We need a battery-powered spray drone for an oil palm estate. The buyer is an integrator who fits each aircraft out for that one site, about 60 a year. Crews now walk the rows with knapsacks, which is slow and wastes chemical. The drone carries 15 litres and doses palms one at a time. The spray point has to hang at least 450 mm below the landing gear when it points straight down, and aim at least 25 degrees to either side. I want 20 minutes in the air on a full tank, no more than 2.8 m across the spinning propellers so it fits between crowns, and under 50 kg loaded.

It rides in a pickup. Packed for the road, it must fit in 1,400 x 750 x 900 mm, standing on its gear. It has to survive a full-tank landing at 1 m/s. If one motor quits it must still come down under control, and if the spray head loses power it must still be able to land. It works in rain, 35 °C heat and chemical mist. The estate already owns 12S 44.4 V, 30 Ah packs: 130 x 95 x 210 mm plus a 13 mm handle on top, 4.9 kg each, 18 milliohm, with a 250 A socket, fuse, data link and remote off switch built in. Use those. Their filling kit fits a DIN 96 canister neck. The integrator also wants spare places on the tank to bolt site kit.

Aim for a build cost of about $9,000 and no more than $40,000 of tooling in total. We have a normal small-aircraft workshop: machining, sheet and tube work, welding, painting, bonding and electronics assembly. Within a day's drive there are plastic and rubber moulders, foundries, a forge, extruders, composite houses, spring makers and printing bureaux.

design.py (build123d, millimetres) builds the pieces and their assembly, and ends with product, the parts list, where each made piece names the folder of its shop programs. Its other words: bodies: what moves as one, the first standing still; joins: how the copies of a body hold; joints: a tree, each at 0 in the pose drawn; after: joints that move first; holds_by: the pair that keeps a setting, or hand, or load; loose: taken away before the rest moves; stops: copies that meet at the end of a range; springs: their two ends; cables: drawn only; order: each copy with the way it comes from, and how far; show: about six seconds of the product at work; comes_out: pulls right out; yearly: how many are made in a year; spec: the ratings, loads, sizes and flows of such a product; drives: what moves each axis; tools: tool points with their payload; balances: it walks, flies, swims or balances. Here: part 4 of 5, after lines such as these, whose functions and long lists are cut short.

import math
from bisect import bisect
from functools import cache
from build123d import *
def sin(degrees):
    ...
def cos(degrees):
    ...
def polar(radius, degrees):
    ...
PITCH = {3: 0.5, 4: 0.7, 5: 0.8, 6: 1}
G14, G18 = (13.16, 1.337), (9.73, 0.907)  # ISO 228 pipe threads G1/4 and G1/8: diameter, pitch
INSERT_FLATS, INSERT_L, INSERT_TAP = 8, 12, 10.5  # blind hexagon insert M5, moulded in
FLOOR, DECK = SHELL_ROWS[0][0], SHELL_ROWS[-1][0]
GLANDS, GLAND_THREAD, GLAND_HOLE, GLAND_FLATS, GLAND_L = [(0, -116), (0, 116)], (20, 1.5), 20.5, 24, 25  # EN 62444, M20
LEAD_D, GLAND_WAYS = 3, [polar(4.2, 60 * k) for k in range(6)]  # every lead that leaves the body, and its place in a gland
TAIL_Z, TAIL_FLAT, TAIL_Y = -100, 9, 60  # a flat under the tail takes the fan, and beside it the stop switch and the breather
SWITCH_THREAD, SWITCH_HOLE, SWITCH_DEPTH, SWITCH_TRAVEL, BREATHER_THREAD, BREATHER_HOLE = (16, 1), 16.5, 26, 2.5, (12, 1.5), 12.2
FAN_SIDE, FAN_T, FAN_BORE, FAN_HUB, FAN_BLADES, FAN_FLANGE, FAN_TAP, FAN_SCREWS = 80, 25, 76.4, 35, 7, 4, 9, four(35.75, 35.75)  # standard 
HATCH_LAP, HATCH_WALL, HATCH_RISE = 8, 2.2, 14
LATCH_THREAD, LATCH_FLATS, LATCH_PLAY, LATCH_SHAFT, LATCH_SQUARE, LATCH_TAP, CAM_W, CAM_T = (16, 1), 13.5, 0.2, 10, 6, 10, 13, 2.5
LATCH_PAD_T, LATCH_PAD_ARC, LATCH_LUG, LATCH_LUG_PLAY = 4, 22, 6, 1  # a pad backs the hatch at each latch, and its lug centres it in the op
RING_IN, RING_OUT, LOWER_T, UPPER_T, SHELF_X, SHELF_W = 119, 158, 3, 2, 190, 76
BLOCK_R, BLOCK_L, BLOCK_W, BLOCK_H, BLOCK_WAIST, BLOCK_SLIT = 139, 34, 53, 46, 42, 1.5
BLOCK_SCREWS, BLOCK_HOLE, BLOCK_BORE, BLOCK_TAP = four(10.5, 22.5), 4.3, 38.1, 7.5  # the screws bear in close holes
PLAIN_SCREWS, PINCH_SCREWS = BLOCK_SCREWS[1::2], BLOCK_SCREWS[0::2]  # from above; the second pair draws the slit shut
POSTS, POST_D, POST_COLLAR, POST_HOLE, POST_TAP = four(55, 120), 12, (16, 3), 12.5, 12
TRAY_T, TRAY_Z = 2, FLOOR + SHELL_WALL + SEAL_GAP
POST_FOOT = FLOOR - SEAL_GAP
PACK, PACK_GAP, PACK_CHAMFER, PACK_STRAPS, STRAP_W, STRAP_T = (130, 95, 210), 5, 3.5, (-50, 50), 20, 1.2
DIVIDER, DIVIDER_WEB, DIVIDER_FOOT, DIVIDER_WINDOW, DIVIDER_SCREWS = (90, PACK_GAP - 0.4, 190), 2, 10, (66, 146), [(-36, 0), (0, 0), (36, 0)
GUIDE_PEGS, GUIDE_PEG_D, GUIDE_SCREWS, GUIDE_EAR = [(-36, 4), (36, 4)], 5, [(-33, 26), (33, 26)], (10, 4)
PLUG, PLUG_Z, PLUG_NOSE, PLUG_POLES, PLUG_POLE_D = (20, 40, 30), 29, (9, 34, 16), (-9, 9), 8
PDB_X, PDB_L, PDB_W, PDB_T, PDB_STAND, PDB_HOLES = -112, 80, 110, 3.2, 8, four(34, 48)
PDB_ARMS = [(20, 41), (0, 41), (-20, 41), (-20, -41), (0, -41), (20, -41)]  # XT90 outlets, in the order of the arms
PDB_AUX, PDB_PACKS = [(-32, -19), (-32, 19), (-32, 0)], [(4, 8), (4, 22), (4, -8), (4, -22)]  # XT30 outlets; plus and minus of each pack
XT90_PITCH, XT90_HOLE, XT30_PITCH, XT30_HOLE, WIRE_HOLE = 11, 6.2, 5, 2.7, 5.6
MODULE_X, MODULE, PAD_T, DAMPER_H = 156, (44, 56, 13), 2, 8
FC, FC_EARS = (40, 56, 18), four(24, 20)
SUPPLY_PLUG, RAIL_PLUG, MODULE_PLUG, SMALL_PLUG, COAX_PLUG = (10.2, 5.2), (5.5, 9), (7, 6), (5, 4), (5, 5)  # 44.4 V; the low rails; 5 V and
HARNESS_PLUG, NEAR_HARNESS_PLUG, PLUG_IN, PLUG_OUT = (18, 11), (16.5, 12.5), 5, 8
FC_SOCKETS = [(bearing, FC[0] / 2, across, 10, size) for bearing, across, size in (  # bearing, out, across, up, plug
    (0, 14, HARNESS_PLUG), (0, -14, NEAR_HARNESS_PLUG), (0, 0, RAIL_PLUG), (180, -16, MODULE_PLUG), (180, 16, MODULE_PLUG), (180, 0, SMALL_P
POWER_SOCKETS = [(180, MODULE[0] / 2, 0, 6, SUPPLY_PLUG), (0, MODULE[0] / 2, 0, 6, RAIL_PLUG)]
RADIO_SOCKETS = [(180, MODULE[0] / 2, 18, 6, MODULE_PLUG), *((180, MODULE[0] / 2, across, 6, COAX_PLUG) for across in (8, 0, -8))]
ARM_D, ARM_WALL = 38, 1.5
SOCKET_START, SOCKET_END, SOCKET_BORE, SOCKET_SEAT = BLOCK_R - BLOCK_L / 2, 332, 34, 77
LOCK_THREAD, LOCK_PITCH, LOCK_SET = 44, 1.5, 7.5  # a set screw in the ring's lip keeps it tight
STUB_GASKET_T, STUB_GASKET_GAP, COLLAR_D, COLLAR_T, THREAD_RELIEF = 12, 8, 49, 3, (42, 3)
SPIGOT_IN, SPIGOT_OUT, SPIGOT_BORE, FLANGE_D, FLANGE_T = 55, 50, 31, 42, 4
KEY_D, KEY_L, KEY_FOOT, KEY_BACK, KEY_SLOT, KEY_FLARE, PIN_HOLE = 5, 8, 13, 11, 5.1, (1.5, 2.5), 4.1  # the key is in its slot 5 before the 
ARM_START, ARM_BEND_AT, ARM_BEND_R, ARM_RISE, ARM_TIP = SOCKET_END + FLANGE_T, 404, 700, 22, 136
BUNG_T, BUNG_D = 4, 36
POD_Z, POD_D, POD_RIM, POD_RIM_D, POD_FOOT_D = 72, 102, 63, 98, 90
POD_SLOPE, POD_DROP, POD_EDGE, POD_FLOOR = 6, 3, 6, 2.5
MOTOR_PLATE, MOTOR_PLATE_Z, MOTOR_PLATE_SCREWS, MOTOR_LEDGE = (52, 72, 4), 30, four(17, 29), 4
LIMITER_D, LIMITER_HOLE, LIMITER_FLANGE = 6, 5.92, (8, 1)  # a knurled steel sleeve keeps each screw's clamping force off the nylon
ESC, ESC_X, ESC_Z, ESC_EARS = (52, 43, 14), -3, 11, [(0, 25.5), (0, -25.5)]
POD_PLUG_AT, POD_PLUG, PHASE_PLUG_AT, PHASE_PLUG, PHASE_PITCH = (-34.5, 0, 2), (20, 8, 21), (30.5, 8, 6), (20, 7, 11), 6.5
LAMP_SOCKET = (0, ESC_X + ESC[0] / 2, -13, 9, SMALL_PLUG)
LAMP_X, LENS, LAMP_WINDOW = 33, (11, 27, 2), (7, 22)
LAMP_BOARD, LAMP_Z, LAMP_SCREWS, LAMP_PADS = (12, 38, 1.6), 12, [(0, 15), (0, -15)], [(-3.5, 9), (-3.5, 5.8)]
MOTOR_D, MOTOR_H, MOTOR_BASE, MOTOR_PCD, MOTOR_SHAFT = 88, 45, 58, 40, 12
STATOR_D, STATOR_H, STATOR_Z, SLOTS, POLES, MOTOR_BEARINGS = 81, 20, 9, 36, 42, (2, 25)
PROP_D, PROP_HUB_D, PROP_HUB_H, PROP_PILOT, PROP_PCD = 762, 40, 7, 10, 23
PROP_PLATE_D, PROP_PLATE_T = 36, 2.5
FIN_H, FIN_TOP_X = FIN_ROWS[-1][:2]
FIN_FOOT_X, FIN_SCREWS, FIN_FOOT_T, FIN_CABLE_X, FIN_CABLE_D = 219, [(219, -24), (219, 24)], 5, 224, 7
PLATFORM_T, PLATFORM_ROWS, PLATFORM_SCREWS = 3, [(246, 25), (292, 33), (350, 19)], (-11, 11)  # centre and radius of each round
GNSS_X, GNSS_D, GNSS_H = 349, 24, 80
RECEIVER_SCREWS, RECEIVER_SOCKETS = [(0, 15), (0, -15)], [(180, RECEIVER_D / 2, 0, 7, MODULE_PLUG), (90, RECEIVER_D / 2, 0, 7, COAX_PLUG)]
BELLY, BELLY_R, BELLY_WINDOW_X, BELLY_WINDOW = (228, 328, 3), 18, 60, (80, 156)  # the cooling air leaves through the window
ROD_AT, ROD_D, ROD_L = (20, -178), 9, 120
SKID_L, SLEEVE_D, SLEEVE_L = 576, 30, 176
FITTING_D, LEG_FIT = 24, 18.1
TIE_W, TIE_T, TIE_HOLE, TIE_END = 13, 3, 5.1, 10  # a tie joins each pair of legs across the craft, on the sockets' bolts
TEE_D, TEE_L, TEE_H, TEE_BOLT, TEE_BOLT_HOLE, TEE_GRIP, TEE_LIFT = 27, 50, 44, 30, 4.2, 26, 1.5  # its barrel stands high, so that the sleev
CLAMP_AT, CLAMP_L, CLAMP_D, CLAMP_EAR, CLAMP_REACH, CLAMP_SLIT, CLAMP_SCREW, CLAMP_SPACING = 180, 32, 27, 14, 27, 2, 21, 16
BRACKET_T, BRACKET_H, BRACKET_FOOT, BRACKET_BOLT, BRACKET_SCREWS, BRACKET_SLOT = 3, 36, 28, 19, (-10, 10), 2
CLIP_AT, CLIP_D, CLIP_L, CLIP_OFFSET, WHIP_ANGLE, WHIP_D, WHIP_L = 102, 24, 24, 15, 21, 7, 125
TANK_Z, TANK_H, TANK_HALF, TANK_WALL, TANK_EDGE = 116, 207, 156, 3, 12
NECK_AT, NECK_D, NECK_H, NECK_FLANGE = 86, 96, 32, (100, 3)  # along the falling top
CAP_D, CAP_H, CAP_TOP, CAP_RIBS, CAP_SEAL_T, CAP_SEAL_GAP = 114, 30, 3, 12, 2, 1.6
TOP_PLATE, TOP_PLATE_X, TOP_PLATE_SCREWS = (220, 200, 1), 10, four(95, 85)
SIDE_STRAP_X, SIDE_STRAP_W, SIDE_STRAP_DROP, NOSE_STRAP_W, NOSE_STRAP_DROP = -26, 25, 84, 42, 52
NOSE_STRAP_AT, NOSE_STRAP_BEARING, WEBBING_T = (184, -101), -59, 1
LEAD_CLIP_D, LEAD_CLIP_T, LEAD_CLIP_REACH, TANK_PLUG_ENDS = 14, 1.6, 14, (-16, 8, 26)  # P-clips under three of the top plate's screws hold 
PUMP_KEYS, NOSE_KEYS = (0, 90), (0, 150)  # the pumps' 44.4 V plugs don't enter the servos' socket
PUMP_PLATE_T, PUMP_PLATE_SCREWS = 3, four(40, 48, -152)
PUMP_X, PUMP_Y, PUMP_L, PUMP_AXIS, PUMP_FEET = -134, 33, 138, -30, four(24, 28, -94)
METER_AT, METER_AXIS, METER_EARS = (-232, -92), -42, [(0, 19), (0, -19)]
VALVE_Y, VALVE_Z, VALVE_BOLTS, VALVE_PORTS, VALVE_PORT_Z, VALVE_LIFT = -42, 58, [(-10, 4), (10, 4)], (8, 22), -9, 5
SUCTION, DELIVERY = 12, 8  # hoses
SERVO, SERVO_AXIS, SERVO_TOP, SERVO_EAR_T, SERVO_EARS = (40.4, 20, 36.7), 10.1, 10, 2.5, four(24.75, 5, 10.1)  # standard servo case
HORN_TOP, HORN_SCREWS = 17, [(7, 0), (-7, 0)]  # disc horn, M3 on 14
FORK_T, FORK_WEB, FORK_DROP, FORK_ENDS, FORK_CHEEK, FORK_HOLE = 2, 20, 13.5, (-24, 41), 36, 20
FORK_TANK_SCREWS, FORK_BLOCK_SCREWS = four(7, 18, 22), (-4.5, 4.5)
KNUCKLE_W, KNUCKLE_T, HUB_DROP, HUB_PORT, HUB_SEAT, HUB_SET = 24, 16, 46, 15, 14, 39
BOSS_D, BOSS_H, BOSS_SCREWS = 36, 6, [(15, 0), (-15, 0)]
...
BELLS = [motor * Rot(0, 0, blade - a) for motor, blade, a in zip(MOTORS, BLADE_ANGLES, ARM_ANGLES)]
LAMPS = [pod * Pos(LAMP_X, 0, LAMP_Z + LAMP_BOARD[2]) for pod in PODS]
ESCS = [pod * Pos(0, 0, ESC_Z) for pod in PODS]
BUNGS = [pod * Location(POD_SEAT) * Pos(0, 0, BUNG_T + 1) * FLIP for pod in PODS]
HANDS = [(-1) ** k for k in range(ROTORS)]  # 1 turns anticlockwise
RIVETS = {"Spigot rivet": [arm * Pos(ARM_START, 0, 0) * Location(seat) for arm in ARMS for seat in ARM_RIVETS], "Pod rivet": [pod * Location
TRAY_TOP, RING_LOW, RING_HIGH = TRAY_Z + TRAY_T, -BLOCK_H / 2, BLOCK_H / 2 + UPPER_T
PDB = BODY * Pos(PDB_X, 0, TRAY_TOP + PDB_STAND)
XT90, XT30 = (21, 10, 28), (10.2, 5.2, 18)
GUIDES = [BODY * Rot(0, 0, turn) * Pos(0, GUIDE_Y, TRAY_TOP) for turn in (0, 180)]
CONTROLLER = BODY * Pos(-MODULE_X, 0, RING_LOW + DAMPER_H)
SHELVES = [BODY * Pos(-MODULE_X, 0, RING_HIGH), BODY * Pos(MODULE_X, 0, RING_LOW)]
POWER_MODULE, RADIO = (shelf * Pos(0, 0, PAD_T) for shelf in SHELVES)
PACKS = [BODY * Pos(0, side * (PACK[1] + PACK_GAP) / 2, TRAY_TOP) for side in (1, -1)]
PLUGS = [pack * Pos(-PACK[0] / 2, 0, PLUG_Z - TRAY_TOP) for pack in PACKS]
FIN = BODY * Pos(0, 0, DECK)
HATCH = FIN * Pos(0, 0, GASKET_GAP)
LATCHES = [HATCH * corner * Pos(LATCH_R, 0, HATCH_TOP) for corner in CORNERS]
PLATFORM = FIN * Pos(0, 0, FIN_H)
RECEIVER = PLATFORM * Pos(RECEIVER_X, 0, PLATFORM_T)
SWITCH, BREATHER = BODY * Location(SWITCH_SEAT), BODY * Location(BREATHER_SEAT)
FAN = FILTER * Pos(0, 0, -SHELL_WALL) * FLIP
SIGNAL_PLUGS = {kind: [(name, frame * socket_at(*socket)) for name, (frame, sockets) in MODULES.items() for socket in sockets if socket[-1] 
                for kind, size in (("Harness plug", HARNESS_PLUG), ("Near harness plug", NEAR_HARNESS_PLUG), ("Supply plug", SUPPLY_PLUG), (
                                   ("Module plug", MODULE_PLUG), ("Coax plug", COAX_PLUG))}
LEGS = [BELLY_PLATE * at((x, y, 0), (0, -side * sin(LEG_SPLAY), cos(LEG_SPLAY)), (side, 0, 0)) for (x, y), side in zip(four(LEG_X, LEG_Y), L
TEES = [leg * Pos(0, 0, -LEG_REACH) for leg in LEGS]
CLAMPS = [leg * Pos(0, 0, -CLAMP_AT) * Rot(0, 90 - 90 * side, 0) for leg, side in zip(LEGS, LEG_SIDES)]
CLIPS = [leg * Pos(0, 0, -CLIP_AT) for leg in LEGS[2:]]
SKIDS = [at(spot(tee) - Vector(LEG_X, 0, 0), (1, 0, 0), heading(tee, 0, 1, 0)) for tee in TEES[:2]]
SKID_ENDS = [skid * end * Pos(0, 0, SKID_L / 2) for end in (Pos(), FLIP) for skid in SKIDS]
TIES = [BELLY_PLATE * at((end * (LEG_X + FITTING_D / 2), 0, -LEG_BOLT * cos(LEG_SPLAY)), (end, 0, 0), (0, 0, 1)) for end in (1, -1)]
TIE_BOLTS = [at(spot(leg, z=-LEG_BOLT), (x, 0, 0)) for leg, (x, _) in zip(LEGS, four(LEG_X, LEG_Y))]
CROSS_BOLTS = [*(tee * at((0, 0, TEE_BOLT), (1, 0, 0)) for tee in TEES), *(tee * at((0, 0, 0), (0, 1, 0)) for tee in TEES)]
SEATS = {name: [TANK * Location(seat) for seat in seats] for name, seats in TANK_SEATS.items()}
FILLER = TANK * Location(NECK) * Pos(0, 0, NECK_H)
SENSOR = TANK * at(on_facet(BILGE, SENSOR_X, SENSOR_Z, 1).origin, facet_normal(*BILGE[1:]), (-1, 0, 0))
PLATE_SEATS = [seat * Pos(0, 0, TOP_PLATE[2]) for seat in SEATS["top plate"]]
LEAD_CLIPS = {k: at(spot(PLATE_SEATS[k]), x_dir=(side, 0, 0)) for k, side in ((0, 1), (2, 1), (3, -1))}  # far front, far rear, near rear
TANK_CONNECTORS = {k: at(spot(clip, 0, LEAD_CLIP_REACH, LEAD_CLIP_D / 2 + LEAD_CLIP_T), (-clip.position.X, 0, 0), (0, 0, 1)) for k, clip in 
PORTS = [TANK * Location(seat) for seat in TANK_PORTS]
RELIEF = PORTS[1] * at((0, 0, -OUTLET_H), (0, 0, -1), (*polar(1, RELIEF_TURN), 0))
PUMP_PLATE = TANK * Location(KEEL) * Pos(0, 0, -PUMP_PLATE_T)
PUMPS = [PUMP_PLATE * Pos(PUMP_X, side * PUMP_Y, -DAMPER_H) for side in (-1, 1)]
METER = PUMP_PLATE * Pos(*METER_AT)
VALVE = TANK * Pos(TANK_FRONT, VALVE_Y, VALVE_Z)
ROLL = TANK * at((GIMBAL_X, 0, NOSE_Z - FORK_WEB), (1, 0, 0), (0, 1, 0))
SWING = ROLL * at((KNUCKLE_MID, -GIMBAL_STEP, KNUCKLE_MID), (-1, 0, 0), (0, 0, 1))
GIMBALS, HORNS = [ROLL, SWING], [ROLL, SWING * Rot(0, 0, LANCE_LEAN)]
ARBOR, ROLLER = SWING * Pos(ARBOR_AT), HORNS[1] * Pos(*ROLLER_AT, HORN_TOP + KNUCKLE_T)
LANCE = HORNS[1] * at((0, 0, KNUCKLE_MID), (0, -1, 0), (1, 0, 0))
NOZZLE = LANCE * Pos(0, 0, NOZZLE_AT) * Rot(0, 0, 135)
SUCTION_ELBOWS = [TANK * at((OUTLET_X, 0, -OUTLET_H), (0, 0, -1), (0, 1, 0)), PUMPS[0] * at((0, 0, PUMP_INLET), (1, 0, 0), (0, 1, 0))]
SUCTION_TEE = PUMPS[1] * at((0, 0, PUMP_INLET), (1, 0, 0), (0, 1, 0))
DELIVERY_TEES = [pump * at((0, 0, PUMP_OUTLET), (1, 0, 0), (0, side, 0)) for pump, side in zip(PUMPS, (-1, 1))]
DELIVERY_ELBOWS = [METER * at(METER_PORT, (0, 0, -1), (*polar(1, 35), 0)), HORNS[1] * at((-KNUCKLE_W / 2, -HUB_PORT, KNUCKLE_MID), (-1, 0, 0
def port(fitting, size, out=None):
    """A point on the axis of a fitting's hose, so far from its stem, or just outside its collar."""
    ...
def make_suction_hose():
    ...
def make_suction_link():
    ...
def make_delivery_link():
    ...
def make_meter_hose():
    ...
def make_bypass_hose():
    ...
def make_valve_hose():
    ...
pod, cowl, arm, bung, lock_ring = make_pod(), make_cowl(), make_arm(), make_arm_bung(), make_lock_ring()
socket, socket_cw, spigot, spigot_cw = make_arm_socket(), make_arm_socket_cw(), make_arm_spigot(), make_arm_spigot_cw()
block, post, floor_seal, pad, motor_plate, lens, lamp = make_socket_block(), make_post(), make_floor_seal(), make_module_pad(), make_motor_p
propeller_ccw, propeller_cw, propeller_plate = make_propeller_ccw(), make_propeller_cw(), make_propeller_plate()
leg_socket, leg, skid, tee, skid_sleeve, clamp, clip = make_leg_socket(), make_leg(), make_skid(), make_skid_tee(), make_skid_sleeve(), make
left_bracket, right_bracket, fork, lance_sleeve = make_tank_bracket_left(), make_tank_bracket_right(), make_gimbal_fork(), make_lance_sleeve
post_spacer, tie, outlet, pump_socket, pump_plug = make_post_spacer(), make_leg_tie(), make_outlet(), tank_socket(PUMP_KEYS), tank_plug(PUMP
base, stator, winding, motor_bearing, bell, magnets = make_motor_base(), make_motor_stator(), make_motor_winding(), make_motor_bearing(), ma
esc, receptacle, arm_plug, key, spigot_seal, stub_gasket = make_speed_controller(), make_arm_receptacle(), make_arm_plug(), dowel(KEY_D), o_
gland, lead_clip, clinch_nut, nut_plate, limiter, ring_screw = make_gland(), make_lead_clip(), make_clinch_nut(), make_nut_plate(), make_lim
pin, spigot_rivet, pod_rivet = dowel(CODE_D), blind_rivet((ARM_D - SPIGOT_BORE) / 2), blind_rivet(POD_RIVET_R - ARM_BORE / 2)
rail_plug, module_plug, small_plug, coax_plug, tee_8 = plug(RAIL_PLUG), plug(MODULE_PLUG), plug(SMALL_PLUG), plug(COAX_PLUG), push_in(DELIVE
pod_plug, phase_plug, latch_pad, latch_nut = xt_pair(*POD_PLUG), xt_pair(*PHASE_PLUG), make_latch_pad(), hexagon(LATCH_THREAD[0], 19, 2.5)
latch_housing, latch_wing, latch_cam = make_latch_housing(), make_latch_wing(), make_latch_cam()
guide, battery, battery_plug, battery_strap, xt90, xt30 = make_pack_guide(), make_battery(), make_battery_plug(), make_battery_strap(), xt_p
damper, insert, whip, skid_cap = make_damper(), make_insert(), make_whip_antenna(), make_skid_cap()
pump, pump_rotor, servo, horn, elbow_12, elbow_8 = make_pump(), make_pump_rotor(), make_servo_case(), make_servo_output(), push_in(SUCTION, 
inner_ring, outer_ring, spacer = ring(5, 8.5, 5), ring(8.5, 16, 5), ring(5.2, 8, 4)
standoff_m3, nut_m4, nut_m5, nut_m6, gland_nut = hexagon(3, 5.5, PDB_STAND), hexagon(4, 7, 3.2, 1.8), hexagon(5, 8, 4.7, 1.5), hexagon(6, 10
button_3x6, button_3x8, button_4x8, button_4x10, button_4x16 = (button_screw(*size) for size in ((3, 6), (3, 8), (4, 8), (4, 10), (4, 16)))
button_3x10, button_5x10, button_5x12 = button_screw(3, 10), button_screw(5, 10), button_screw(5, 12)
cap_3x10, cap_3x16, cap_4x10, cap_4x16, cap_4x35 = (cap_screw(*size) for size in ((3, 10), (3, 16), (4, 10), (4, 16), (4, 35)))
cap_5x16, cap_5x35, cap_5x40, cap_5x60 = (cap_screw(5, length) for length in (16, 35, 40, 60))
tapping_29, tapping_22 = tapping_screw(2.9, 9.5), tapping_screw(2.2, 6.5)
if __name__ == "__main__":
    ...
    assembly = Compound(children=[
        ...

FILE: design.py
        *[BODY * Pos(x, y, TRAY_Z) * FLIP * tapping_22 for x, y in DIVIDER_SCREWS],  # Divider screw
        *[place * guide for place in GUIDES],  # Pack guide
        *[place * Pos(x, y, GUIDE_H + GUIDE_EAR[1]) * button_3x8 for place in GUIDES for x, y in GUIDE_SCREWS],  # Guide screw
        *[place * Pos(x, y, GUIDE_H - UPPER_T) * clinch_nut for place in GUIDES for x, y in GUIDE_SCREWS],  # Guide nut
        *[BODY * Pos(x, y, POST_FOOT) * post for x, y in POSTS],  # Post
        *[BELLY_PLATE * FLIP * Pos(x, y) * button_5x12 for x, y in POSTS],  # Post screw
        *[BODY * Pos(x, y, RING_LOW) * post_spacer for x, y in POSTS],  # Post spacer
        *[BODY * Pos(x, y, RING_HIGH) * cap_5x60 for x, y in POSTS],  # Hub screw
        *[BODY * Pos(x, y, TRAY_TOP) * standoff_m3 for x, y in PDB_STANDS],  # Board standoff
        PDB * make_distribution_board(),  # Distribution board-1
        *[PDB * end * Pos(x, y) * button_3x6 for end in (Pos(0, 0, -PDB_STAND - TRAY_T) * FLIP, Pos(0, 0, PDB_T)) for x, y in PDB_HOLES],  # Board screw
        *[PDB * Pos(x, y, PDB_T) * xt90 for x, y in PDB_ARMS],  # Arm outlet
        *[PDB * Pos(x, y, PDB_T) * xt30 for x, y in PDB_AUX],  # Fused outlet
        BODY * Pos(0, 0, RING_LOW - LOWER_T) * make_lower_ring(),  # Lower ring-1
        BODY * Pos(0, 0, RING_HIGH - UPPER_T) * make_upper_ring(),  # Upper ring-1
        *[lock * Pos(0, 0, BLOCK_R - SOCKET_END) * block for lock in LOCKS],  # Socket block
        *[BODY * Pos(x, y, RING_LOW - LOWER_T) * FLIP * button_4x8 for x, y in on_arms(BLOCK_SCREWS)],  # Block screw
        *[BODY * Pos(x, y, RING_HIGH) * button_4x8 for x, y in on_arms(PLAIN_SCREWS)],  # Upper block screw
        *[BODY * Pos(x, y, RING_HIGH) * cap_4x35 for x, y in on_arms(PINCH_SCREWS)],  # Pinch screw
        *[BODY * Pos(x, y, RING_HIGH) * button_4x8 for x, y in on_arms([(0, 0)])],  # Socket pin screw
        *[BODY * Pos(x, y, RING_LOW) * damper for x, y in FC_DAMPERS],  # Controller damper
        CONTROLLER * module(FC, FC_SOCKETS, FC_EARS),  # Flight controller-1
        *[CONTROLLER * Pos(x, y, 2) * button_3x6 for x, y in FC_EARS],  # Controller screw
        *[shelf * pad for shelf in SHELVES],  # Module pad
        POWER_MODULE * module(MODULE, POWER_SOCKETS),  # Power module-1
        RADIO * module(MODULE, RADIO_SOCKETS),  # Radio-1
        SIGNAL_PLUGS["Harness plug"][0][1] * plug(HARNESS_PLUG),  # Harness plug-1
        SIGNAL_PLUGS["Near harness plug"][0][1] * plug(NEAR_HARNESS_PLUG),  # Near harness plug-1
        SIGNAL_PLUGS["Supply plug"][0][1] * plug(SUPPLY_PLUG),  # Supply plug-1
        SIGNAL_PLUGS["Fan plug"][0][1] * small_plug,  # Fan plug-1
        *[place * rail_plug for _, place in SIGNAL_PLUGS["Rail plug"]],  # Rail plug
        *[place * module_plug for _, place in SIGNAL_PLUGS["Module plug"]],  # Module plug
        *[place * coax_plug for _, place in SIGNAL_PLUGS["Coax plug"]],  # Coax plug
        *[place * battery for place in PACKS],  # Battery
        *[BODY * Pos(x, 0, TRAY_TOP) * battery_strap for x in PACK_STRAPS],  # Battery strap
        *[place * battery_plug for place in PLUGS],  # Battery plug
        FIN * make_hatch_gasket(),  # Hatch gasket-1
        HATCH * make_hatch(),  # Hatch-1
        *[HATCH * corner * latch_pad for corner in CORNERS],  # Latch pad
        *[place * latch_housing for place in LATCHES],  # Latch housing
        *[place * latch_wing for place in LATCHES],  # Latch wing
        *[place * Pos(0, 0, -HATCH_WALL - LATCH_PAD_T) * FLIP * latch_nut for place in LATCHES],  # Latch nut
        *[place * Pos(0, 0, -LATCH_GRIP) * latch_cam for place in LATCHES],  # Latch cam
        *[place * Pos(0, 0, -LATCH_GRIP - CAM_T) * FLIP * button_4x8 for place in LATCHES],  # Cam screw
        FIN * make_fin(),  # Fin-1
        *[FIN * Pos(x, y, FIN_FOOT_T) * button_5x12 for x, y in FIN_SCREWS],  # Fin screw
        PLATFORM * make_platform(),  # Platform-1
        *[PLATFORM * Pos(FIN_TOP_X + x, 0, PLATFORM_T) * tapping_29 for x in PLATFORM_SCREWS],  # Platform screw
        RECEIVER * make_receiver(),  # RTK receiver-1
        *[RECEIVER * Pos(x, y, -PLATFORM_T) * FLIP * button_3x8 for x, y in RECEIVER_SCREWS],  # Receiver screw
        PLATFORM * Pos(GNSS_X, 0, PLATFORM_T) * make_gnss_antenna(),  # GNSS antenna-1
        BELLY_PLATE * Pos(*ROD_AT) * make_rod_antenna(),  # Rod antenna-1
        *[seat * nut_m6 for seat in (PLATFORM * Pos(GNSS_X, 0) * FLIP, BELLY_PLATE * Pos(*ROD_AT, BELLY[2]))],  # Antenna nut

        *[lock * socket for lock in LOCKS[0::2]],  # Arm socket
        *[lock * socket_cw for lock in LOCKS[1::2]],  # Arm socket CW
        *[lock * Pos(0, 0, COLLAR_BACK - (STUB_GASKET_GAP + STUB_GASKET_T) / 2) * stub_gasket for lock in LOCKS],  # Stub gasket
        *[lock * Pos(0, 0, -SOCKET_SEAT) * receptacle for lock in LOCKS],  # Arm receptacle
        *[lock * at((0, PIN_FOOT["receptacle"], RECEPTACLE_PIN_Z), (0, 1, 0)) * pin for lock in LOCKS],  # Receptacle pin
        *[lock * spigot for lock in LOCKS[0::2]],  # Arm spigot
        *[lock * spigot_cw for lock in LOCKS[1::2]],  # Arm spigot CW
        *[lock * Pos(0, 0, -SPIGOT_IN) * arm_plug for lock in LOCKS],  # Arm plug
        *[lock * at((0, PIN_FOOT["plug"], PLUG_PIN_Z), (0, 1, 0)) * pin for lock in LOCKS],  # Plug pin
        *[lock * Pos(0, 0, ORING_Z) * spigot_seal for lock in LOCKS],  # Spigot O-ring
        *[lock * at((0, KEY_FOOT, -KEY_BACK), (0, 1, 0)) * key for lock in LOCKS],  # Arm key
        *[lock * at((hand * KEY_FOOT, 0, -KEY_BACK), (hand, 0, 0)) * pin for lock, hand in zip(LOCKS, HANDS)],  # Code key
        *[lock * lock_ring for lock in LOCKS],  # Lock ring
        *[lock * at((0, ARM_D / 2 + 6, LOCK_SET), (0, 1, 0)) * ring_screw for lock in LOCKS],  # Ring set screw
        *[root * Pos(ARM_START, 0, 0) * arm for root in ARMS],  # Arm
        *[place * spigot_rivet for place in RIVETS["Spigot rivet"]],  # Spigot rivet
        *[place * bung for place in BUNGS],  # Arm bung
        *[place * pod for place in PODS],  # Pod
        *[place * pod_rivet for place in RIVETS["Pod rivet"]],  # Pod rivet
        *[place * Pos(0, 0, POD_RIM) * cowl for place in PODS],  # Cowl
        *[place * Location(POD_BASE) * Pos(LAMP_X / cos(POD_SLOPE), 0, -LENS[2]) * lens for place in PODS],  # Lamp lens
        *[place * FLIP * lamp for place in LAMPS],  # Lamp board
        *[place * Pos(x, y) * tapping_22 for place in LAMPS for x, y in LAMP_SCREWS],  # Lamp screw
        *[place * esc for place in ESCS],  # Speed controller
        *[place * Pos(POD_PLUG_AT) * pod_plug for place in ESCS],  # Pod plug
        *[place * Pos(PHASE_PLUG_AT) * phase_plug for place in ESCS],  # Phase plug
        *[place * socket_at(*LAMP_SOCKET) * small_plug for place in ESCS],  # Lamp plug
        *[place * Pos(x, y, ESC_Z + 2) * tapping_29 for place in PODS for x, y in ESC_EARS],  # Speed controller screw
        *[place * Pos(0, 0, MOTOR_PLATE_Z) * motor_plate for place in PODS],  # Motor plate
        *[place * Pos(x, y, MOTOR_PLATE_Z - MOTOR_LEDGE) * limiter for place in PODS for x, y in MOTOR_PLATE_SCREWS],  # Compression limiter
        *[place * Pos(x, y, MOTOR_PLATE_Z - MOTOR_LEDGE - LIMITER_FLANGE[1]) * FLIP * cap_4x10 for place in PODS for x, y in MOTOR_PLATE_SCREWS],  # Motor plate screw
        *[place * Pos(x, y, MOTOR_PLATE_Z) * FLIP * cap_4x10 for place in PODS for x, y in MOTOR_SCREWS],  # Motor screw
        *[place * base for place in MOTORS],  # Motor base
        *[place * stator for place in MOTORS],  # Motor stator
        *[place * winding for place in MOTORS],  # Motor winding
        *[place * Pos(0, 0, z) * motor_bearing for place in MOTORS for z in MOTOR_BEARINGS],  # Motor bearing
        *[place * bell for place in BELLS],  # Motor bell
        *[place * magnets for place in BELLS],  # Motor magnets
        *[place * Pos(0, 0, MOTOR_H) * propeller_ccw for place in BELLS[0::2]],  # Propeller CCW
        *[place * Pos(0, 0, MOTOR_H) * propeller_cw for place in BELLS[1::2]],  # Propeller CW
        *[place * Pos(0, 0, MOTOR_H + PROP_HUB_H) * propeller_plate for place in BELLS],  # Propeller plate
        *[place * Pos(x, y, MOTOR_H + PROP_HUB_H + PROP_PLATE_T) * button_4x16 for place in BELLS for x, y in PROP_SCREWS],  # Propeller screw

        *[place * leg_socket for place in LEGS],  # Leg socket
        *[BELLY_PLATE * Pos(x, y, BELLY[2]) * button_4x10 for x, y in BELLY_SOCKET_SCREWS],  # Leg socket screw
        *[place * Pos(0, 0, -LEG_FOOT) * leg for place in LEGS],  # Leg
        *[place * tee for place in TEES],  # Skid tee
        *[place * Pos(0, 0, -SKID_L / 2) * skid for place in SKIDS],  # Skid
        *[end * Pos(0, 0, -SLEEVE_L) * skid_sleeve for end in SKID_ENDS],  # Skid sleeve
        *[end * skid_cap for end in SKID_ENDS],  # Skid cap
        *[place * tie for place in TIES],  # Leg tie
        *[axis * Pos(0, 0, FITTING_D / 2 + TIE_T) * cap_5x35 for axis in TIE_BOLTS],  # Tie bolt
        *[axis * Pos(0, 0, -FITTING_D / 2) * FLIP * nut_m5 for axis in TIE_BOLTS],  # Tie bolt nut
        *[axis * Pos(0, 0, TEE_GRIP / 2) * cap_4x35 for axis in CROSS_BOLTS],  # Cross bolt
        *[axis * Pos(0, 0, -TEE_GRIP / 2) * FLIP * nut_m4 for axis in CROSS_BOLTS],  # Cross bolt nut
        *[place * clip for place in CLIPS],  # Antenna clip
        *[place * Location(WHIP_SEAT) * whip for place in CLIPS],  # Whip antenna
        *[place * clamp for place in CLAMPS],  # Tank clamp
        *[place * at((-CLAMP_EAR / 2 - BRACKET_T, y, z), (-1, 0, 0)) * cap_4x16 for place in CLAMPS for y, z in CLAMP_HOLES],  # Clamp screw
        *[TANK * Pos(seat) * left_bracket for seat in BRACKET_SEATS[0::2]],  # Tank bracket left
        *[TANK * Pos(seat) * right_bracket for seat in BRACKET_SEATS[1::2]],  # Tank bracket right
        *[seat * Pos(0, 0, BRACKET_T) * button_5x10 for seat in SEATS["brackets"]],  # Bracket screw

        TANK * make_tank(),  # Tank-1
        *[seat * insert for seats in SEATS.values() for seat in seats],  # Tank insert
        FILLER * Pos(0, 0, -NECK_H) * make_filler_neck(),  # Filler neck-1
        FILLER * make_strainer(),  # Strainer-1
        FILLER * Pos(0, 0, CAP_SEAL_GAP - CAP_SEAL_T / 2) * make_cap_seal(),  # Cap seal-1
        FILLER * Pos(0, 0, CAP_SEAL_GAP) * make_tank_cap(),  # Tank cap-1
        *[place * outlet for place in PORTS],  # Outlet
        PORTS[0] * make_outlet_filter(),  # Outlet filter-1

        TANK * at((SIDE_STRAP_X, 0, TANK_H + WEBBING_T / 2), x_dir=(0, 1, 0)) * make_side_strap(),  # Side strap-1
        TANK * Pos(*NOSE_STRAP_AT, TANK_H + WEBBING_T / 2) * Rot(0, 0, NOSE_STRAP_BEARING) * make_nose_strap(),  # Nose strap-1
        TANK * Pos(TOP_PLATE_X, 0, TANK_H + WEBBING_T) * make_top_plate(),  # Top plate-1
        *[place * lead_clip for place in LEAD_CLIPS.values()],  # Lead clip
        *[TANK_CONNECTORS[k] * pump_socket for k in (2, 3)],  # Tank socket
        TANK_CONNECTORS[0] * tank_socket(NOSE_KEYS),  # Nose socket-1
        *[TANK_CONNECTORS[k] * pump_plug for k in (2, 3)],  # Tank plug
        TANK_CONNECTORS[0] * tank_plug(NOSE_KEYS),  # Nose plug-1
        *[seat * Pos(0, 0, LEAD_CLIP_T * (k in LEAD_CLIPS)) * button_5x10 for k, seat in enumerate(PLATE_SEATS)],  # Top plate screw
        SENSOR * make_level_sensor(),  # Level sensor-1
        SEATS["sensor"][0] * Pos(0, 0, 3) * button_5x10,  # Sensor screw-1
        PUMP_PLATE * make_pump_plate(),  # Pump plate-1
        *[seat * Pos(0, 0, PUMP_PLATE_T) * button_5x10 for seat in SEATS["pump plate"]],  # Pump plate screw
        *[PUMP_PLATE * Pos(x, y) * FLIP * damper for x, y in PUMP_DAMPERS],  # Pump damper
        *[place * pump for place in PUMPS],  # Pump
        *[place * Pos(0, 0, PUMP_AXIS) * pump_rotor for place in PUMPS],  # Pump rotor
        *[place * Pos(x, y, -3) * FLIP * button_3x6 for place in PUMPS for x, y in PUMP_FEET],  # Pump screw
        METER * make_flow_meter(),  # Flow meter-1
        *[METER * Pos(x, y, -3) * FLIP * button_3x6 for x, y in METER_EARS],  # Meter screw
        VALVE * make_valve_body(),  # Valve body-1
        VALVE * make_valve_coil(),  # Valve coil-1
        VALVE * make_valve_plunger(),  # Valve plunger-1
        *[seat * Pos(0, 0, 30) * cap_5x40 for seat in SEATS["valve"]],  # Valve screw
        *[place * elbow_12 for place in SUCTION_ELBOWS],  # Suction elbow
        SUCTION_TEE * push_in(SUCTION, [1, -1]),  # Suction tee-1
        *[place * elbow_8 for place in DELIVERY_ELBOWS],  # Delivery elbow
        *[place * tee_8 for place in DELIVERY_TEES],  # Delivery tee
        RELIEF * make_relief_valve(),  # Relief valve-1
        RELIEF * make_relief_poppet(),  # Relief poppet-1
        Pos() * make_suction_hose(),  # Suction hose-1
        at(port(SUCTION_ELBOWS[1], SUCTION, HOSE_STOP), (0, 1, 0)) * make_suction_link(),  # Suction link-1
        at(port(DELIVERY_TEES[1], DELIVERY, -HOSE_STOP), (0, -1, 0)) * make_delivery_link(),  # Delivery link-1
        Pos() * make_bypass_hose(),  # Bypass hose-1
        Pos() * make_meter_hose(),  # Meter hose-1
        Pos() * make_valve_hose(),  # Valve hose-1

        *[unit * fork for unit in GIMBALS],  # Gimbal fork
        *[unit * Pos(x, y, FORK_CHEEK) * clinch_nut for unit in GIMBALS for x, y in BOSS_SCREWS],  # Clinch nut
        *[ROLL * at((x, FORK_WEB - FORK_T, z), (0, -1, 0)) * button_5x10 for z, x in FORK_TANK_SCREWS],  # Gimbal screw
        *[SWING * at((x, FORK_WEB - FORK_T, KNUCKLE_MID), (0, -1, 0)) * cap_3x10 for x in FORK_BLOCK_SCREWS],  # Fork screw
        *[unit * servo for unit in GIMBALS],  # Servo case
        *[unit * horn for unit in HORNS],  # Servo horn
        *[unit * Pos(x, y) * FLIP * button_4x10 for unit in GIMBALS for x, y in SERVO_EARS],  # Servo screw
        *[unit * Pos(x, 0, SERVO_EAR_T + FORK_T) * nut_plate for unit in GIMBALS for x in NUT_PLATES],  # Nut plate
        HORNS[0] * Pos(0, 0, HORN_TOP) * make_roll_block(),  # Roll block-1
        HORNS[1] * Pos(0, 0, HORN_TOP) * make_lance_hub(),  # Lance hub-1
        *[unit * Pos(x, y, HORN_TOP + KNUCKLE_T - 3) * cap_3x16 for unit in HORNS for x, y in HORN_SCREWS],  # Horn screw
        ROLL * Pos(0, 0, FORK_CHEEK) * make_bearing_boss(),  # Bearing boss-1
        SWING * Pos(0, 0, FORK_CHEEK) * make_spring_boss(),  # Spring boss-1
        ARBOR * make_return_spring(),  # Return spring-1
        ARBOR * Pos(0, 0, FORK_CHEEK + CIRCLIP_Z) * make_circlip(),  # Circlip-1
        ROLLER * make_roller_pin(),  # Roller pin-1
        ROLLER * Pos(0, 0, 0.1) * ring(ROLLER_PIN[0] + 0.1, ROLLER_D, ROLLER_PIN[1] - 0.2),  # Roller-1
        SWING * at((STOP_AT, FORK_WEB - FORK_T, KNUCKLE_MID), (0, 1, 0)) * make_stow_stop(),  # Stow stop-1
        *[ROLL * Pos(x, y, FORK_CHEEK + BOSS_H) * button_3x8 for x, y in BOSS_SCREWS],  # Boss screw
        *[SWING * Pos(x, y, FORK_CHEEK + ARBOR_FOOT) * button_3x10 for x, y in BOSS_SCREWS],  # Spring boss screw
        *[unit * Pos(0, 0, FORK_CHEEK + BOSS_H - 5) * outer_ring for unit in GIMBALS],  # Bearing outer ring
        *[unit * Pos(0, 0, FORK_CHEEK + BOSS_H - 5) * inner_ring for unit in HORNS],  # Bearing inner ring
        *[unit * Pos(0, 0, HORN_TOP + KNUCKLE_T) * spacer for unit in HORNS],  # Axle spacer
        *[unit * Pos(0, 0, FORK_CHEEK + BOSS_H) * cap_5x16 for unit in HORNS],  # Axle screw
        LANCE * Pos(0, 0, HUB_DROP - HUB_SEAT) * make_lance(),  # Lance-1
        LANCE * Pos(0, 0, HUB_DROP - HUB_SEAT) * tube(*LANCE_SUPPORT),  # Lance support-1
        LANCE * at((LANCE_D / 2 + 8, 0, HUB_SET), (1, 0, 0)) * set_screw(8),  # Lance set screw-1
        *[LANCE * Pos(0, 0, z) * lance_sleeve for z in LANCE_SLEEVES],  # Lance sleeve
        NOZZLE * make_nozzle(),  # Nozzle-1
    ])


# ======== leads
# Main rail: two 12S 30 Ah packs in parallel, 44.4 V, 18 milliohm each; 120 A in hover, 408 A for seconds at the motors' peak torque. Each pack has its own fuse and
#   output switch, and gives its 204 A to the distribution board by a keyed 250 A anti-spark plug and two 6 AWG leads.
# State of the packs: each pack's board measures its current, charge, cell voltages and temperature, and sends them by a CAN lead from its plug to a socket of its own on the
#   flight controller, which warns and turns home when a pack runs low, runs hot or falls silent. The power module reports the bus voltage besides.
# Rotors 1 to 6: 44.4 V, 19 A in hover and 68 A peak each, from a 90 A XT90 outlet by two 12 AWG silicone leads, through the arm's 80 A connector and the pod's plug, to its 80 A
#   speed controller, which limits its own current; three 14 AWG phases go on from a plug to the winding. The throttle comes from the flight controller by a twisted pair,
#   with a contact for each core; speed, current and temperature come back on it (two-way DShot). No brake or encoder: the speed controller senses back-EMF.
#   Its 12 V 0.1 A output feeds the lamp board by a plug.
# Pumps 1 and 2: 44.4 V, 1.4 A each, from a 5 A fused XT30 outlet by a two-core lead; their own drivers take a throttle lead from the flight controller.
# Power module: 44.4 V from the third 5 A fused outlet, by an XT30 plug; gives 5 V 3 A, 7.4 V 8 A, 12 V 2 A and the voltage signal to the flight controller by one multi-core lead.
# Fan: 12 V 0.4 A and its speed signal, from a small plug on the flight controller.
# From the flight controller's two harness plugs, one multi-core lead each: roll and swing servos (7.4 V, 3.5 A stalled, with their own potentiometers), valve (12 V 0.4 A,
#   switched; shuts without power), flow meter and level sensor (5 V, 15 mA), radio and the RTK receiver with its compass (5 V, 0.3 A). Coaxial leads go from these two to the antennas.
#   All leads to the tank part at three sealed connectors on its top plate.
# Stop: each pole of the latching switch under the tail closes the enable loop of one pack (10 mA, by a two-core lead to its plug). Opened, it turns both packs' output switches
#   off, and all beyond their sockets is dead, with the hatch shut and whatever the flight controller does. In flight, the transmitter's cut-off stops the drives.
#   With its servo off, the lance springs up to its stop.

RED, BLACK, GREY, PALE = "red rubber", "black rubber", "grey rubber", "#e6e6e2 plastic"
CHANNEL, SIGNAL_WAY, OUTER_WAY, REAR_WAY, FLOOR_LEVEL = 106, 108, 130, 50, -108  # the ways beside the guides for power and signals, outside the posts and to the rear arms; their lowest level
DROPS = (115, 110.6)  # leads from the modules drop inside the rings' bore in two rows


def listed(vector):
    return [round(v, 3) for v in vector]


def lead(d, finish, *corners, radius=None, on="frame", ends_on=None, last=0):
    """A cable round the given corners; so many of its last points move with the body that it ends on."""
    path = rounded(corners, radius or 3.6 * d)
    return {"d": d, "finish": finish, "through": [[ends_on if k >= len(path) - last else on, listed(point), listed(way)] for k, (point, way) in enumerate(path)]}


def inside(*points):
    return [spot(BODY, *point) for point in points]


def plug_end(frame, socket, out=0, across=0, up=0):
    """A point behind a module's plug."""
    return spot(frame * socket_at(*socket), PLUG_OUT + out, across, up)


def from_controller(slot, side, level, way=SIGNAL_WAY):
    """Out of one of a harness plug's eight places, down past the lower ring and across into the way beside the packs."""
    row, column = divmod(slot, 4)
    start = plug_end(CONTROLLER, FC_SOCKETS[side < 0], 0, side * 3.8 * (column - 1.5), 4.4 * (row - 0.5))
    x, y = -DROPS[row], start.Y
    return [start, Vector(x, y, start.Z), *inside((x, y, level), (x, side * way, level))]


def to_socket(k, contact, level):
    """Along a level to the foot of a socket's mouth, up, and in to the arm's receptacle."""
    (u, v), _ = ARM_WAYS[contact]
    rise = SIGNAL_WAY if contact == 2 else CHANNEL - 3
    return [spot(ARMS[k], rise, u, level), spot(ARMS[k], rise, u, v), spot(LOCKS[k], u, v, -SOCKET_SEAT)]


def body_leads(k):
    (x, y), side, place = PDB_ARMS[k], 1 if k < 3 else -1, min(k, 5 - k)  # place: 0 front, 1 middle, 2 rear
    for pole, finish in enumerate((RED, BLACK)):
        start, level = (PDB_X + x, y + (0.5 - pole) * XT90_PITCH), FLOOR_LEVEL + 11 * place + 5 * (pole if side > 0 else 1 - pole)
        way = [[(start[0], side * CHANNEL, level), (88, side * CHANNEL, level)], [(start[0], side * (CHANNEL - 3), level)], []][place]
        yield lead(4.5, finish, spot(PDB, x, start[1], PDB_T + XT90[2]), *inside((*start, level), *way), *to_socket(k, pole, level))
    level = -76 + 4 * place
    way = from_controller((0, 1, 4)[place], side, level, REAR_WAY if place == 2 else SIGNAL_WAY)
    yield lead(3, GREY, *way, *inside(*[(88, side * SIGNAL_WAY, level)][place:]), *to_socket(k, 2, level))


def arm_leads(k):
    esc, bung, arm, half = ESCS[k], BUNGS[k], f"arm {k + 1}", sin(ARM_RISE / 2) / cos(ARM_RISE / 2)
    back, top = POD_PLUG_AT[0] - POD_PLUG[1] / 2, POD_PLUG_AT[2] + POD_PLUG[2]
    for ((u, v), d), finish, level in zip(ARM_WAYS, (RED, BLACK, GREY), (top - 7, top - 7, top - 2)):
        knee = ARM_BEND_AT + (ARM_BEND_R - v) * half
        curve = lead(d, finish, spot(LOCKS[k], u, v, 20 - SPIGOT_IN), spot(ARMS[k], knee, u, v), spot(bung, u, v), radius=ARM_BEND_R - v, on=arm)
        curve["through"] += lead(d, finish, spot(bung, u, v), spot(bung, u, v, BUNG_T + 4), spot(esc, back - 4, u, level), spot(esc, back, u, level), on=arm)["through"][1:]
        yield curve
    # The phases lie half a turn round the motor's base: unwound, they let the motor stand 100 over the pod while it is plugged in.
    x, y, top = Vector(PHASE_PLUG_AT) + Vector(0, 0, PHASE_PLUG[2])
    for lane, (finish, first, last) in enumerate((("yellow rubber", 50, 110), (BLACK, 35, 155), ("blue rubber", 22, 172))):
        r, across, level = MOTOR_BASE / 2 + 2.5 + 3.5 * lane, y + (1 - lane) * PHASE_PITCH, 2.8
        round_base = [spot(MOTORS[k], *polar(r / cos(15), angle), level) for angle in range(first, last + 1, 30)]
        yield lead(3, finish, spot(esc, x, across, top), spot(MOTORS[k], x, across, level), *round_base, spot(MOTORS[k], *polar(32 + lane, last + 25), STATOR_Z - 3), radius=r, on=arm)
    for (x, y), across, finish in zip(LAMP_PADS, (-1, 1), (RED, BLACK)):
        yield lead(1.5, finish, *(plug_end(esc, LAMP_SOCKET, out, across, up) for out, up in ((0, 0), (11, 0), (11, 11))), spot(LAMPS[k], x, -y, 17), spot(LAMPS[k], x, -y), on=arm)


def through_floor(side, level, way, comes=-1):
    """From the way beside the packs, at its rear or front, down through one of a gland's ways and the belly plate."""
    x, y = GLAND_WAYS[way][0], side * (GLANDS[1][1] + GLAND_WAYS[way][1])
    return inside((comes * 44, side * SIGNAL_WAY, level), (x, y, level), (x, y, FLOOR - GLAND_L - 11))


def bundle(seat, *corners):
    """Three leads side by side, each in two lengths: down from a gland into a tank plug, and from its socket on round the corners."""
    connector, (socket_end, _, plug_back) = TANK_CONNECTORS[seat], TANK_PLUG_ENDS
    ahead, side = math.copysign(1, connector.position.X), math.copysign(1, connector.position.Y)
    to_gland = [spot(connector, z=plug_back), spot(connector, z=plug_back + 12), spot(CRAFT, ahead * 24, side * 110, 362)]
    onward = [spot(connector, z=socket_end), spot(connector, z=socket_end - 12), *(spot(CRAFT, x, side * y, z) for x, y, z in corners)]
    shifts = [Vector(0, side * sin(angle), cos(angle)) * LEAD_D * 0.62 for angle in (0, 120, 240)]
    return [(beside(to_gland, shift)[::-1], beside(onward, shift)) for shift in shifts]


def power_leads():
    foot = -PLUG[2] / 2
    for place, pads in zip(PLUGS, (PDB_PACKS[:2], PDB_PACKS[2:])):
        for (x, y), pole, depth, finish in zip(pads, PLUG_POLES, (5.5, 14.5), (RED, BLACK)):
            start = spot(place, -depth, pole, foot)
            yield lead(8, finish, start, *inside((start.X, start.Y, -45), (start.X, y, -85), (PDB_X + x, y, -120)), spot(PDB, x, y, PDB_T))
    x, y = PDB_AUX[2]
    yield lead(5, BLACK, spot(PDB, x, y, PDB_T + XT30[2]), *inside((PDB_X + x, 0, -36), (-SHELF_X - 22, 0, -36)), *(plug_end(POWER_MODULE, POWER_SOCKETS[0], out) for out in (26, 0)))
    yield lead(4, BLACK, *(plug_end(POWER_MODULE, POWER_SOCKETS[1], out) for out in (0, 18)), *(plug_end(CONTROLLER, FC_SOCKETS[2], out) for out in (20, 0)))


def tail_leads():
    """From each pack's plug, data to the flight controller and the enable loop to the stop switch; then the fan's lead, and the barometer's tube."""
    for place, side, socket in zip(PLUGS, (1, -1), FC_SOCKETS[3:]):
        data, enable = (spot(place, 3 - PLUG[0], way * side * (PLUG[1] / 2 - 3.5), -PLUG[2] / 2) for way in (-1, 1))
        yield lead(LEAD_D, GREY, data, *inside((data.X, data.Y, -33), (-SHELF_X - 16, data.Y, -33)), *(plug_end(CONTROLLER, socket, out) for out in (22, 0)))
        across = [(-166, enable.Y, -44), (-166, -TAIL_Y + 10, -44)] if side > 0 else [(-172, enable.Y, -44)]
        yield lead(LEAD_D, GREY, enable, *inside((enable.X, enable.Y, -40), *across), *(spot(SWITCH, side * 3, 0, -SWITCH_DEPTH - out) for out in (16, 0)))
    yield lead(2, BLACK, *(plug_end(CONTROLLER, FC_SOCKETS[5], out) for out in (0, 12)), *inside((-SHELF_X - 6, -9, -34)), *(spot(FAN, -FAN_SIDE / 2 + 4, 28, FAN_T + out) for out in (12, 0)))
    yield lead(4, PALE, *(spot(BREATHER, z=-out) for out in (4, 38)), *(spot(CONTROLLER, -12, FC[1] / 2 + out, 10) for out in (24, 0)))


def rear_leads():
    """Behind the rear legs and round the tank's corners: to each pump, to the flow meter and to the level sensor."""
    for k, (side, seat) in enumerate(((-1, 3), (1, 2))):
        power, throttle, sense = bundle(seat, (-150, 136, 334), (-172, 182, 292), (-178, 184, 232))
        (x, y), level = PDB_AUX[k], FLOOR_LEVEL + 26
        into_pump = lambda x, off: [spot(CRAFT, x, side * 112, 180), *(spot(PUMPS[k], -PUMP_L - out, side * off, PUMP_AXIS + off) for out in (32 - off, 0))]
        yield lead(LEAD_D, BLACK, spot(PDB, x, y, PDB_T + XT30[2]), *inside((PDB_X + x, y, level), (-125, side * SIGNAL_WAY, level)), *through_floor(side, level, 3), *power[0])
        yield lead(LEAD_D, BLACK, *from_controller(2, side, -62), *through_floor(side, -62, 2), *throttle[0])
        yield lead(LEAD_D, BLACK, *from_controller(3, side, -58), *through_floor(side, -58, 4), *sense[0])
        to_meter = [*sense[1], spot(CRAFT, -224, -112, 190), spot(METER, -45, -36, METER_AXIS), spot(METER, 0, -36, METER_AXIS), spot(METER, 0, -15, METER_AXIS)]
        to_sensor = [*sense[1], spot(CRAFT, -175, 160, 222), spot(CRAFT, -130, 146, 172), spot(SENSOR, 0, 46, 7), spot(SENSOR, 0, 14, 7)]
        for corners in ([*power[1], *into_pump(-238, -6)], [*throttle[1], *into_pump(-214, 6)], (to_meter, to_sensor)[k]):
            yield lead(LEAD_D, BLACK, *corners)


def nose_leads():
    """Over the tank's shoulder and down its far cheek: to the valve and both servos."""
    strands = bundle(0, (148, 133, 330), (150, 130, 196))
    for n, (way, (upper, _)) in enumerate(zip((0, 1, 5), strands)):
        yield lead(LEAD_D, BLACK, *from_controller(7 - n, 1, -46 - 4 * n), *through_floor(1, -46 - 4 * n, way), *upper)
    roll, swing, valve = (lower for _, lower in strands)
    yield lead(LEAD_D, BLACK, *valve, spot(VALVE, 13, 135, 14), spot(VALVE, 14, 105, 41), spot(VALVE, 15, 0, 41), spot(VALVE, 15, 0, 32))
    yield lead(LEAD_D, BLACK, *roll, spot(CRAFT, 208, 102, 176), spot(ROLL, 70, 0, -20), spot(ROLL, SERVO_AXIS + SERVO[0] / 2, 0, -20))
    yield lead(LEAD_D, BLACK, *swing[:-1], spot(CRAFT, 148, 130, 170), spot(CRAFT, 172, 124, 128), spot(CRAFT, 212, 124, 112), spot(SWING, -26, -12, -50), spot(SWING, -26, 0, -20), spot(SWING, SERVO_AXIS - SERVO[0] / 2, 0, -20),
               ends_on="roll", last=4)  # hangs slack for the roll


def radio_leads():
    """From the flight controller round the near posts to the radio and up the fin to the receiver, and from both to their antennas."""
    end = plug_end(RADIO, RADIO_SOCKETS[0])
    yield lead(LEAD_D, GREY, *from_controller(6, -1, -50, OUTER_WAY), *inside((DROPS[0], -OUTER_WAY, -50), (DROPS[0], end.Y, -50)), Vector(DROPS[0], end.Y, end.Z), end)
    yield lead(LEAD_D, GREY, *from_controller(7, -1, -46, OUTER_WAY), *inside((150, -OUTER_WAY, -46), (200, -30, -46), (FIN_CABLE_X, 0, 0), (FIN_CABLE_X, 0, DECK + 5)),
               *(plug_end(RECEIVER, RECEIVER_SOCKETS[0], out) for out in (7, 0)))
    loop = plug_end(RECEIVER, RECEIVER_SOCKETS[1], 11)
    yield lead(LEAD_D, BLACK, plug_end(RECEIVER, RECEIVER_SOCKETS[1]), loop, Vector(GNSS_X, loop.Y, loop.Z), Vector(GNSS_X, GNSS_D / 2, loop.Z))
    far_whip, near_whip = ([spot(clip, CLIP_OFFSET + 3, -34, 34), *(spot(clip * Location(WHIP_SEAT), z=z) for z in (-22, -4))] for clip in CLIPS)
    ends = [(1, [spot(BELLY_PLATE, -12, -140, -46), spot(BELLY_PLATE, -50, -128, -44), *near_whip]), (5, [spot(BELLY_PLATE, -8, -84, -40), spot(BELLY_PLATE, -50, 120, -40), *far_whip]),
            (0, [spot(BELLY_PLATE, ROD_AT[0], -150, -24), spot(BELLY_PLATE, ROD_AT[0], ROD_AT[1] + ROD_D / 2, -24)])]
    for n, (way, end) in enumerate(ends):
        level, start, x = -37 - 3.5 * n, plug_end(RADIO, RADIO_SOCKETS[n + 1]), DROPS[1]
        yield lead(LEAD_D, BLACK, start, Vector(x, start.Y, start.Z), *inside((x, start.Y, level), (x, -SIGNAL_WAY, level)), *through_floor(-1, level, way, 1), *end)


def hose_and_tether():
    loop = port(DELIVERY_ELBOWS[1], DELIVERY, 60)  # the hose from the valve follows the lance; it is drawn as a cable
    yield lead(DELIVERY, PALE, spot(VALVE, VALVE_PORTS[1], 7, VALVE_PORT_Z), spot(VALVE, VALVE_PORTS[1], 104, VALVE_PORT_Z), loop + Vector(-10, 62, 0), loop, port(DELIVERY_ELBOWS[1], DELIVERY, HOSE_STOP),
               ends_on="lance", last=2)
    yield lead(2, GREY, spot(FILLER, 12, 6, CAP_SEAL_GAP + CAP_TOP + 3), spot(FILLER, 68, 20, 30), spot(FILLER, 66, 20, 2 - NECK_H), spot(FILLER, 48, 14, 2 - NECK_H), radius=10)  # keeps the cap


# ======== product

def made(folder, material, finish, **more):
    return {"folder": folder, "material": material, "finish": finish, **more}


def unit(name, material, finish, grams, *threads, **more):
    return {"bought": name, "material": material, "finish": finish, "grams": grams, **({"threads": list(threads)} if threads else {}), **more}


def thread(male, d, start, way, length, pitch=None):
    return {"male": male, "d": d, "pitch": pitch or PITCH[d], "from": listed(Vector(start)), "to": listed(Vector(start) + Vector(way) * length)}


def copies(name, count, k=0):
    """The names of a piece's copies; with k, those of the k-th set of that many."""
    return [f"{name}-{k * count + n + 1}" for n in range(count)]


def put(names, way=(0, 0, 1), travel=30):
    return {"put": [names] if isinstance(names, str) else names, "from": listed(Vector(way).normalized()), "travel": travel}


def group(name, first, *steps):
    return {"group": name, "steps": [{"put": [first] if isinstance(first, str) else first}, *steps]}


ALU, HARD_ALU, SHEET_ALU, NYLON = "aluminium 6061-T6", "aluminium 7075-T6", "aluminium 5052-H32", "PA6-GF30"
SKIN, DARK, NATURAL, ANODISED, BRIGHT = "#4a4c52 plastic", "#1c1c1f plastic", "#d9d6cf plastic", "#1c1c1f anodised", "aluminium"
MOTOR = "brushless outrunner 8120, 100 rpm/V, 12S, 3 kW"
SERVO_NAME, PUMP_NAME, VALVE_NAME = "sealed digital servo 40 x 20, 7.4 V, 3.2 N m stalled, with disc horn", "brushless motor 48 V 60 W with driver and diaphragm pump head, 8 L/min open flow, 5 bar at most, IP67", "solenoid valve 12 V 5 W, normally closed, 8 mm push-in"
CONNECTOR, TANK_CONNECTOR, BELOW = "sealed arm connector, 2 x 80 A and 2 signal contacts", "sealed keyed cable connector 14, 9 contacts of 5 A, IP67", (0, 0, -1)
RELIEF_NAME, SWITCH_NAME = "spring-loaded relief valve, set to 4 bar, 16 L/min at 5 bar, G1/4 and 8 mm push-in", "two-pole latching push switch 16, 60 V 1 A, IP67, with leads"
FAN_NAME, LATCH_NAME = "axial fan 80 x 80 x 25 with brushless motor 12 V 5 W, 100 m3/h, IP68, with M4 inserts", "quarter-turn latch 16 with folding wing, detents and seals, IP65"
DAMPER = unit("rubber mount 8 x 8, M3 stud and thread", "rubber", "black rubber", 1.2, thread(True, 3, (0, 0, 0), BELOW, 3), thread(False, 3, (0, 0, DAMPER_H), BELOW, 5))
INSERT = unit("blind hexagon insert M5 for rotational moulding, aluminium", ALU, BRIGHT, 1.4, thread(False, 5, (0, 0, 0), BELOW, INSERT_TAP))
CLINCH_NUT = unit("self-clinching nut M3 for 2 mm sheet", "stainless steel 304", "stainless steel", 0.3, thread(False, 3, (0, 0, -CLINCH_H), (0, 0, 1), CLINCH_H + CLINCH_SHANK))
RIVET = unit("sealed blind rivet 3.2 x 9.5, countersunk, aluminium, grip 3 to 5", SHEET_ALU, "#4a4c52 paint", 0.3, set=True)
SOCKET_THREAD = thread(True, LOCK_THREAD, (0, 0, 0), BELOW, SOCKET_HEAD, LOCK_PITCH)
PIPE_ENDS = {size: thread(True, d, (0, 0, 0), BELOW, 6, pitch) for size, (d, pitch) in ((SUCTION, G14), (DELIVERY, G18))}
PATCHED = {"ISO7380 M3x6": ["Board screw", "Controller screw", "Pump screw", "Meter screw"], "ISO7380 M3x8": ["Boss screw", "Guide screw", "Receiver screw"],
           "ISO7380 M3x10": ["Spring boss screw"], "ISO7380 M4x8": ["Block screw", "Upper block screw", "Socket pin screw", "Cam screw"], "ISO7380 M4x10": ["Leg socket screw", "Servo screw"], "ISO7380 M4x16": ["Propeller screw", "Fan screw"],
           "ISO7380 M5x10": ["Bracket screw", "Top plate screw", "Sensor screw", "Pump plate screw", "Gimbal screw"], "ISO7380 M5x12": ["Post screw", "Fin screw"],
           "ISO4762 M3x10": ["Fork screw"], "ISO4762 M3x16": ["Horn screw"], "ISO4762 M4x10": ["Motor screw", "Motor plate screw"], "ISO4762 M4x16": ["Clamp screw"], "ISO4762 M4x35": ["Pinch screw"],
           "ISO4762 M5x16": ["Axle screw"], "ISO4762 M5x40": ["Valve screw"], "ISO4762 M5x60": ["Hub screw"], "ISO4026 M3x6": ["Ring set screw"], "ISO4026 M3x8": ["Lance set screw"]}
SELF_LOCKING = {"ISO4762 M4x35": ["Cross bolt"], "ISO4762 M5x35": ["Tie bolt"], "ISO10511 M4": ["Cross bolt nut"], "ISO7040 M5": ["Tie bolt nut"], "ISO7040 M6": ["Antenna nut"],  # by a nylon insert, or in plastic
                "TAPPING 2.9x9.5": ["Platform screw", "Speed controller screw"], "TAPPING 2.2x6.5": ["Lamp screw", "Divider screw"]}

PIECES = {
    "Body shell": made("body_shell", "HDPE", SKIN),
    "Hatch": made("hatch", "ASA", SKIN),
    "Hatch gasket": made("hatch_gasket", "foam", "black rubber"),
    "Latch pad": made("latch_pad", "PA12", DARK),
    "Stub gasket": made("stub_gasket", "foam", "#4a4c52 rubber"),
    "Exhaust mat": made("exhaust_mat", "foam", "black rubber"),
    "Lower ring": made("lower_ring", ALU, BRIGHT),
    "Upper ring": made("upper_ring", ALU, BRIGHT),
    "Socket block": made("socket_block", ALU, BRIGHT),
    "Post": made("post", ALU, BRIGHT),
    "Post spacer": made("post_spacer", ALU, BRIGHT),
    "Floor seal": made("floor_seal", "rubber EPDM", "black rubber"),
    "Battery tray": made("battery_tray", ALU, BRIGHT),
    "Pack guide": made("pack_guide", "PA12", DARK),
    "Pack divider": made("pack_divider", "PA12", DARK),
    "Distribution board": made("distribution_board", "FR4", "green"),
    "Module pad": made("module_pad", "foam", "grey rubber"),
    "Fin": made("fin", "PA12", SKIN),
    "Platform": made("platform", "phenolic laminate", "#3b4034 plastic"),
    "Arm socket": made("arm_socket", ALU, ANODISED, threads=[SOCKET_THREAD]),
    "Arm socket CW": made("arm_socket_cw", ALU, ANODISED, threads=[SOCKET_THREAD]),
    "Arm spigot": made("arm_spigot", ALU, BRIGHT),
    "Arm spigot CW": made("arm_spigot_cw", ALU, BRIGHT),

    "Lock ring": made("lock_ring", ALU, ANODISED, threads=[thread(False, LOCK_THREAD, (0, 0, LOCK_LOW), (0, 0, 1), -LOCK_LOW, LOCK_PITCH)]),
    "Arm": made("arm", ALU, "#4a4c52 paint"),
    "Arm bung": made("arm_bung", "rubber EPDM", "black rubber"),
    "Pod": made("pod", NYLON, SKIN),
    "Cowl": made("cowl", "PA12", SKIN),
    "Motor plate": made("motor_plate", ALU, BRIGHT),
    "Lamp board": made("lamp_board", "FR4", "white"),
    "Lamp lens": made("lamp_lens", "acrylic", "#7dffc0 plastic"),
    "Propeller plate": made("propeller_plate", ALU, ANODISED),
    "Belly plate": made("belly_plate", HARD_ALU, "#3b4034 paint"),
    "Leg socket": made("leg_socket", ALU, ANODISED),
    "Leg": made("leg", HARD_ALU, ANODISED),
    "Leg tie": made("leg_tie", ALU, ANODISED),
    "Skid": made("skid", HARD_ALU, ANODISED),
    "Skid sleeve": made("skid_sleeve", "foam", "black rubber"),
    "Skid tee": made("skid_tee", "PA12", DARK),
    "Antenna clip": made("antenna_clip", "PA12", DARK),
    "Tank clamp": made("tank_clamp", ALU, ANODISED),
    "Tank bracket left": made("tank_bracket_left", SHEET_ALU, ANODISED),
    "Tank bracket right": made("tank_bracket_right", SHEET_ALU, ANODISED),
    "Tank": made("tank", "HDPE", NATURAL),
    "Filler neck": made("filler_neck", "HDPE", NATURAL),
    "Cap seal": made("cap_seal", "rubber EPDM", "black rubber"),
    "Strainer": made("strainer", "PA12", "white plastic"),
    "Outlet": made("outlet", "HDPE", DARK),
    "Top plate": made("top_plate", SHEET_ALU, ANODISED),
    "Pump plate": made("pump_plate", ALU, ANODISED),
    "Gimbal fork": made("gimbal_fork", SHEET_ALU, BRIGHT),
    "Nut plate": made("nut_plate", ALU, BRIGHT),
    "Bearing boss": made("bearing_boss", ALU, ANODISED),
    "Spring boss": made("spring_boss", ALU, ANODISED),
    "Return spring": made("return_spring", "stainless spring steel 301", "stainless steel"),
    "Roll block": made("roll_block", ALU, BRIGHT),
    "Lance hub": made("lance_hub", ALU, ANODISED),
    "Lance": made("lance", ALU, "white paint"),
    "Lance sleeve": made("lance_sleeve", "rubber EPDM", "black rubber"),
